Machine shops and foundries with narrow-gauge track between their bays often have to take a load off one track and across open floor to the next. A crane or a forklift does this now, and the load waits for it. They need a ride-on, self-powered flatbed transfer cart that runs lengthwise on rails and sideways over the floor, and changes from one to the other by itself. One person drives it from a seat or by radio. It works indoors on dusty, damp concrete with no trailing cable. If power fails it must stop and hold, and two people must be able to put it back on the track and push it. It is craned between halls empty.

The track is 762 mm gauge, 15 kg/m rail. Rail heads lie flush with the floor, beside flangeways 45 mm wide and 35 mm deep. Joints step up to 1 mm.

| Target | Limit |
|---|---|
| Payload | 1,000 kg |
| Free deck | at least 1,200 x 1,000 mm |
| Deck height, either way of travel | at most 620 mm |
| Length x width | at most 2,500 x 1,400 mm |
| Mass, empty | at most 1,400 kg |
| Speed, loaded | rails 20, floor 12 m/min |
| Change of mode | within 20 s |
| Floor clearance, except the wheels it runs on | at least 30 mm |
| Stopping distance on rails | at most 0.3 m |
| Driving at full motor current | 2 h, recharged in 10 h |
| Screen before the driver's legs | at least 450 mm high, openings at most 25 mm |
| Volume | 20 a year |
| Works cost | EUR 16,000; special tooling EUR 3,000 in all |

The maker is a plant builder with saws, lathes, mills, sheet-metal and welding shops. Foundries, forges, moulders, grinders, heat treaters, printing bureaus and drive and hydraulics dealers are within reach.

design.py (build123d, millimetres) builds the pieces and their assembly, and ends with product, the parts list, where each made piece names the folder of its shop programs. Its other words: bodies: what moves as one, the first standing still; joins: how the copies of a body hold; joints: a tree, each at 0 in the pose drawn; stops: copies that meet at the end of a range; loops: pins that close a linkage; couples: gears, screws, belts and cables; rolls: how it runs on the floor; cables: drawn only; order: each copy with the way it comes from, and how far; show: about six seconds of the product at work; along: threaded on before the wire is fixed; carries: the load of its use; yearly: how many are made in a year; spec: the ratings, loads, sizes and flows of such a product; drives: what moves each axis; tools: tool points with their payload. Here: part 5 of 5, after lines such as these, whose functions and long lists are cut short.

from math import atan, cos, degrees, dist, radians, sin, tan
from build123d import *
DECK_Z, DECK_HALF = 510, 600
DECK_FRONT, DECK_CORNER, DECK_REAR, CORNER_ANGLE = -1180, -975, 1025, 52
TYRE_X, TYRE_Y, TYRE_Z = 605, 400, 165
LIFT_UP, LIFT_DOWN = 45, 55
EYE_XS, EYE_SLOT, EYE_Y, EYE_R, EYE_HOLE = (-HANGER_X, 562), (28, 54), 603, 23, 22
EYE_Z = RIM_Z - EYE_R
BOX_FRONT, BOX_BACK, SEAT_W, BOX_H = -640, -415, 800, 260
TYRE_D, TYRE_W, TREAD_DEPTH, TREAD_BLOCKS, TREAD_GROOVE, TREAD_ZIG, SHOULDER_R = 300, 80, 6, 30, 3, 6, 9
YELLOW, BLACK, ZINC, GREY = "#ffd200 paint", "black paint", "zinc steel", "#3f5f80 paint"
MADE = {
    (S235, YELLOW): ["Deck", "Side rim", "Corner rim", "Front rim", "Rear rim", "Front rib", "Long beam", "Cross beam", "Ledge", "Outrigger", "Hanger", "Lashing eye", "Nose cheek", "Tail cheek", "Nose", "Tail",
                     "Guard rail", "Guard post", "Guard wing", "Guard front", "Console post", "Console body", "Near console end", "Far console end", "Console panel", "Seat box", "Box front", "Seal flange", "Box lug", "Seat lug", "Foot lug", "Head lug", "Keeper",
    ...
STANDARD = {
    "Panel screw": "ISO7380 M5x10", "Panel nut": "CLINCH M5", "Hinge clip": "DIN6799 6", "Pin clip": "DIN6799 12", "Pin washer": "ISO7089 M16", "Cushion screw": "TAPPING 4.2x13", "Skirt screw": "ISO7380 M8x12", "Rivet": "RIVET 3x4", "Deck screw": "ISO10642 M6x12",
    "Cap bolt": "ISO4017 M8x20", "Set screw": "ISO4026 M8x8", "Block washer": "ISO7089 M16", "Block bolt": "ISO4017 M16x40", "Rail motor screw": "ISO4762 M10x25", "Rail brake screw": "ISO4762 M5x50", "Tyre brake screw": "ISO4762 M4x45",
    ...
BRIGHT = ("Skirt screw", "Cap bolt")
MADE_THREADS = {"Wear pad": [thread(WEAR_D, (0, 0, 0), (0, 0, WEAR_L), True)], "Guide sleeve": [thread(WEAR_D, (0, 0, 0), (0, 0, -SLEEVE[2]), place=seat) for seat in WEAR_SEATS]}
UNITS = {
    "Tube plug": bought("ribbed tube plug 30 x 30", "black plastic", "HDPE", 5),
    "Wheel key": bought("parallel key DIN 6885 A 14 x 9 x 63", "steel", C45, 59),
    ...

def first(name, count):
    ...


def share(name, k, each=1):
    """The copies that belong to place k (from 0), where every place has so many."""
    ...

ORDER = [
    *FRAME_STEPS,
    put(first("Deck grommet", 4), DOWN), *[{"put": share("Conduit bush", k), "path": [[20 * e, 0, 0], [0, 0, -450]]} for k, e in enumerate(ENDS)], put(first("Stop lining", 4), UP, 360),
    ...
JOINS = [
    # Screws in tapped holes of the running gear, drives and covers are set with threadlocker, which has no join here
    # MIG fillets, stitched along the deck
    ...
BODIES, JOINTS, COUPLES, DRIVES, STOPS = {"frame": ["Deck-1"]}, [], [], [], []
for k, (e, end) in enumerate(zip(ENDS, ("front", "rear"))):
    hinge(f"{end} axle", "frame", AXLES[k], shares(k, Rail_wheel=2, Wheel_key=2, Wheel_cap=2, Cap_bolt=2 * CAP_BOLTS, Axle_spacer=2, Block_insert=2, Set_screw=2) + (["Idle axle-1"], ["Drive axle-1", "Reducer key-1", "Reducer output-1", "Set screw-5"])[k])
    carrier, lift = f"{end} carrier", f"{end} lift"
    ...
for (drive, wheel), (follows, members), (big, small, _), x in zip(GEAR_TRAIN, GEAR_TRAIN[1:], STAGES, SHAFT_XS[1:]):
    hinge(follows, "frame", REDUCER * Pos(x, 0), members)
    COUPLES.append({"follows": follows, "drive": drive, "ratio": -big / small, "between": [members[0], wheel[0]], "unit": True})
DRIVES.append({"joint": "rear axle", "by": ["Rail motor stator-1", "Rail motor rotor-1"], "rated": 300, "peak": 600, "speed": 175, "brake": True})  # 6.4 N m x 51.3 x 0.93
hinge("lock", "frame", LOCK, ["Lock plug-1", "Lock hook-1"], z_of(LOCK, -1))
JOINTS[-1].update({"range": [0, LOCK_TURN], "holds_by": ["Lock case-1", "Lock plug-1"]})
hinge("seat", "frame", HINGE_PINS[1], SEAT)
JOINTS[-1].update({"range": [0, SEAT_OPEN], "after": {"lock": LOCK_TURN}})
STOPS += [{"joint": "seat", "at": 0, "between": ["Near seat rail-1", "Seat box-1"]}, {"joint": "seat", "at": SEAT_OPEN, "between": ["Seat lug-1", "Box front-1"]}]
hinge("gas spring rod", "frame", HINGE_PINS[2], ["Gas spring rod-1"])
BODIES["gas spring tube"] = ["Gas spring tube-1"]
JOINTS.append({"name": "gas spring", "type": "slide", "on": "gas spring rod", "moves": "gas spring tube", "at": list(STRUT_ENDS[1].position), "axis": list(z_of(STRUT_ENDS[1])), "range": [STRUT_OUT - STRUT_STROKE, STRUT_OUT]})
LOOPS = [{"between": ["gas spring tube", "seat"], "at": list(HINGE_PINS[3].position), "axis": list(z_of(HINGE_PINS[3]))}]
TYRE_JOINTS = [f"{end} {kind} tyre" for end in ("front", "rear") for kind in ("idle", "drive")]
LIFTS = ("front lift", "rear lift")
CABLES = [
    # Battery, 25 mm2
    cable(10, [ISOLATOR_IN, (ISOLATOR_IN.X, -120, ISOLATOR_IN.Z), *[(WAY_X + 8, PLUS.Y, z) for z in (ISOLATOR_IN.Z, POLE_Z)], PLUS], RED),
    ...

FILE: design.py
product = {
    "name": "Rail and road transfer cart, 1 t",
    "yearly": 20,
    "pieces": {**{name: {"folder": name.lower().replace(" ", "_"), "material": material, "finish": finish, **({"threads": MADE_THREADS[name]} if name in MADE_THREADS else {})}
                  for (material, finish), names in MADE.items() for name in names},
               **{name: {"bought": size, **({"finish": ZINC} if name in BRIGHT else {})} for name, size in STANDARD.items()}, **UNITS},
    "bodies": BODIES,
    "joins": JOINS,
    "joints": JOINTS,
    "stops": STOPS,
    "loops": LOOPS,
    "couples": COUPLES,
    "drives": DRIVES,
    "tools": [{"on": "Deck-1", "at": [(BOX_BACK + DECK_REAR) / 2, 0, DECK_Z], "payload_kg": 1000}],
    "rolls": {"along": [1, 0, 0], "wheels": [[f"{end} axle", wheel] for k, end in enumerate(("front", "rear")) for wheel in share("Rail wheel", k, 2)], "driven_by": "rear axle"},
    "cables": CABLES,
    "order": ORDER,
    "show": [
        {"move": dict.fromkeys(LIFTS, LIFT_UP), "seconds": 0.7},
        {"move": {"rear axle": -300}, "seconds": 1.6},
        {"move": dict.fromkeys(LIFTS, TYRE_D / 2 - TYRE_Z), "seconds": 0.8},
        {"move": dict.fromkeys(TYRE_JOINTS, 270), "seconds": 1.4},
        {"move": dict.fromkeys(LIFTS, LIFT_UP), "seconds": 0.7},
        {"move": {"rear axle": 0}, "seconds": 1.6},
    ],
    "carries": [{"on": ["Deck-1", "Hatch-1", *first("Hatch strip", 2), *first("Deck pad", 4)], "newtons": 9810}, {"on": ["Seat pan-1"], "newtons": 1600}],
    "spec": {
        "size": [2245, 1252, 1072], "grams": 1200000, "volts": 24,
        "loads": [{"joint": "seat", "newtons": 200}, {"on": "Guard rail-1", "newtons": 500, "way": [-1, 0, 0]}, {"on": "Nose-1", "newtons": 500, "way": [1, 0, 0]},
                  {"on": "Lashing eye-1", "newtons": 6000, "way": [0, 0, 1], "at": [EYE_XS[0], -EYE_Y, EYE_Z + EYE_HOLE / 2]}],  # the empty cart on two slings
    },
}
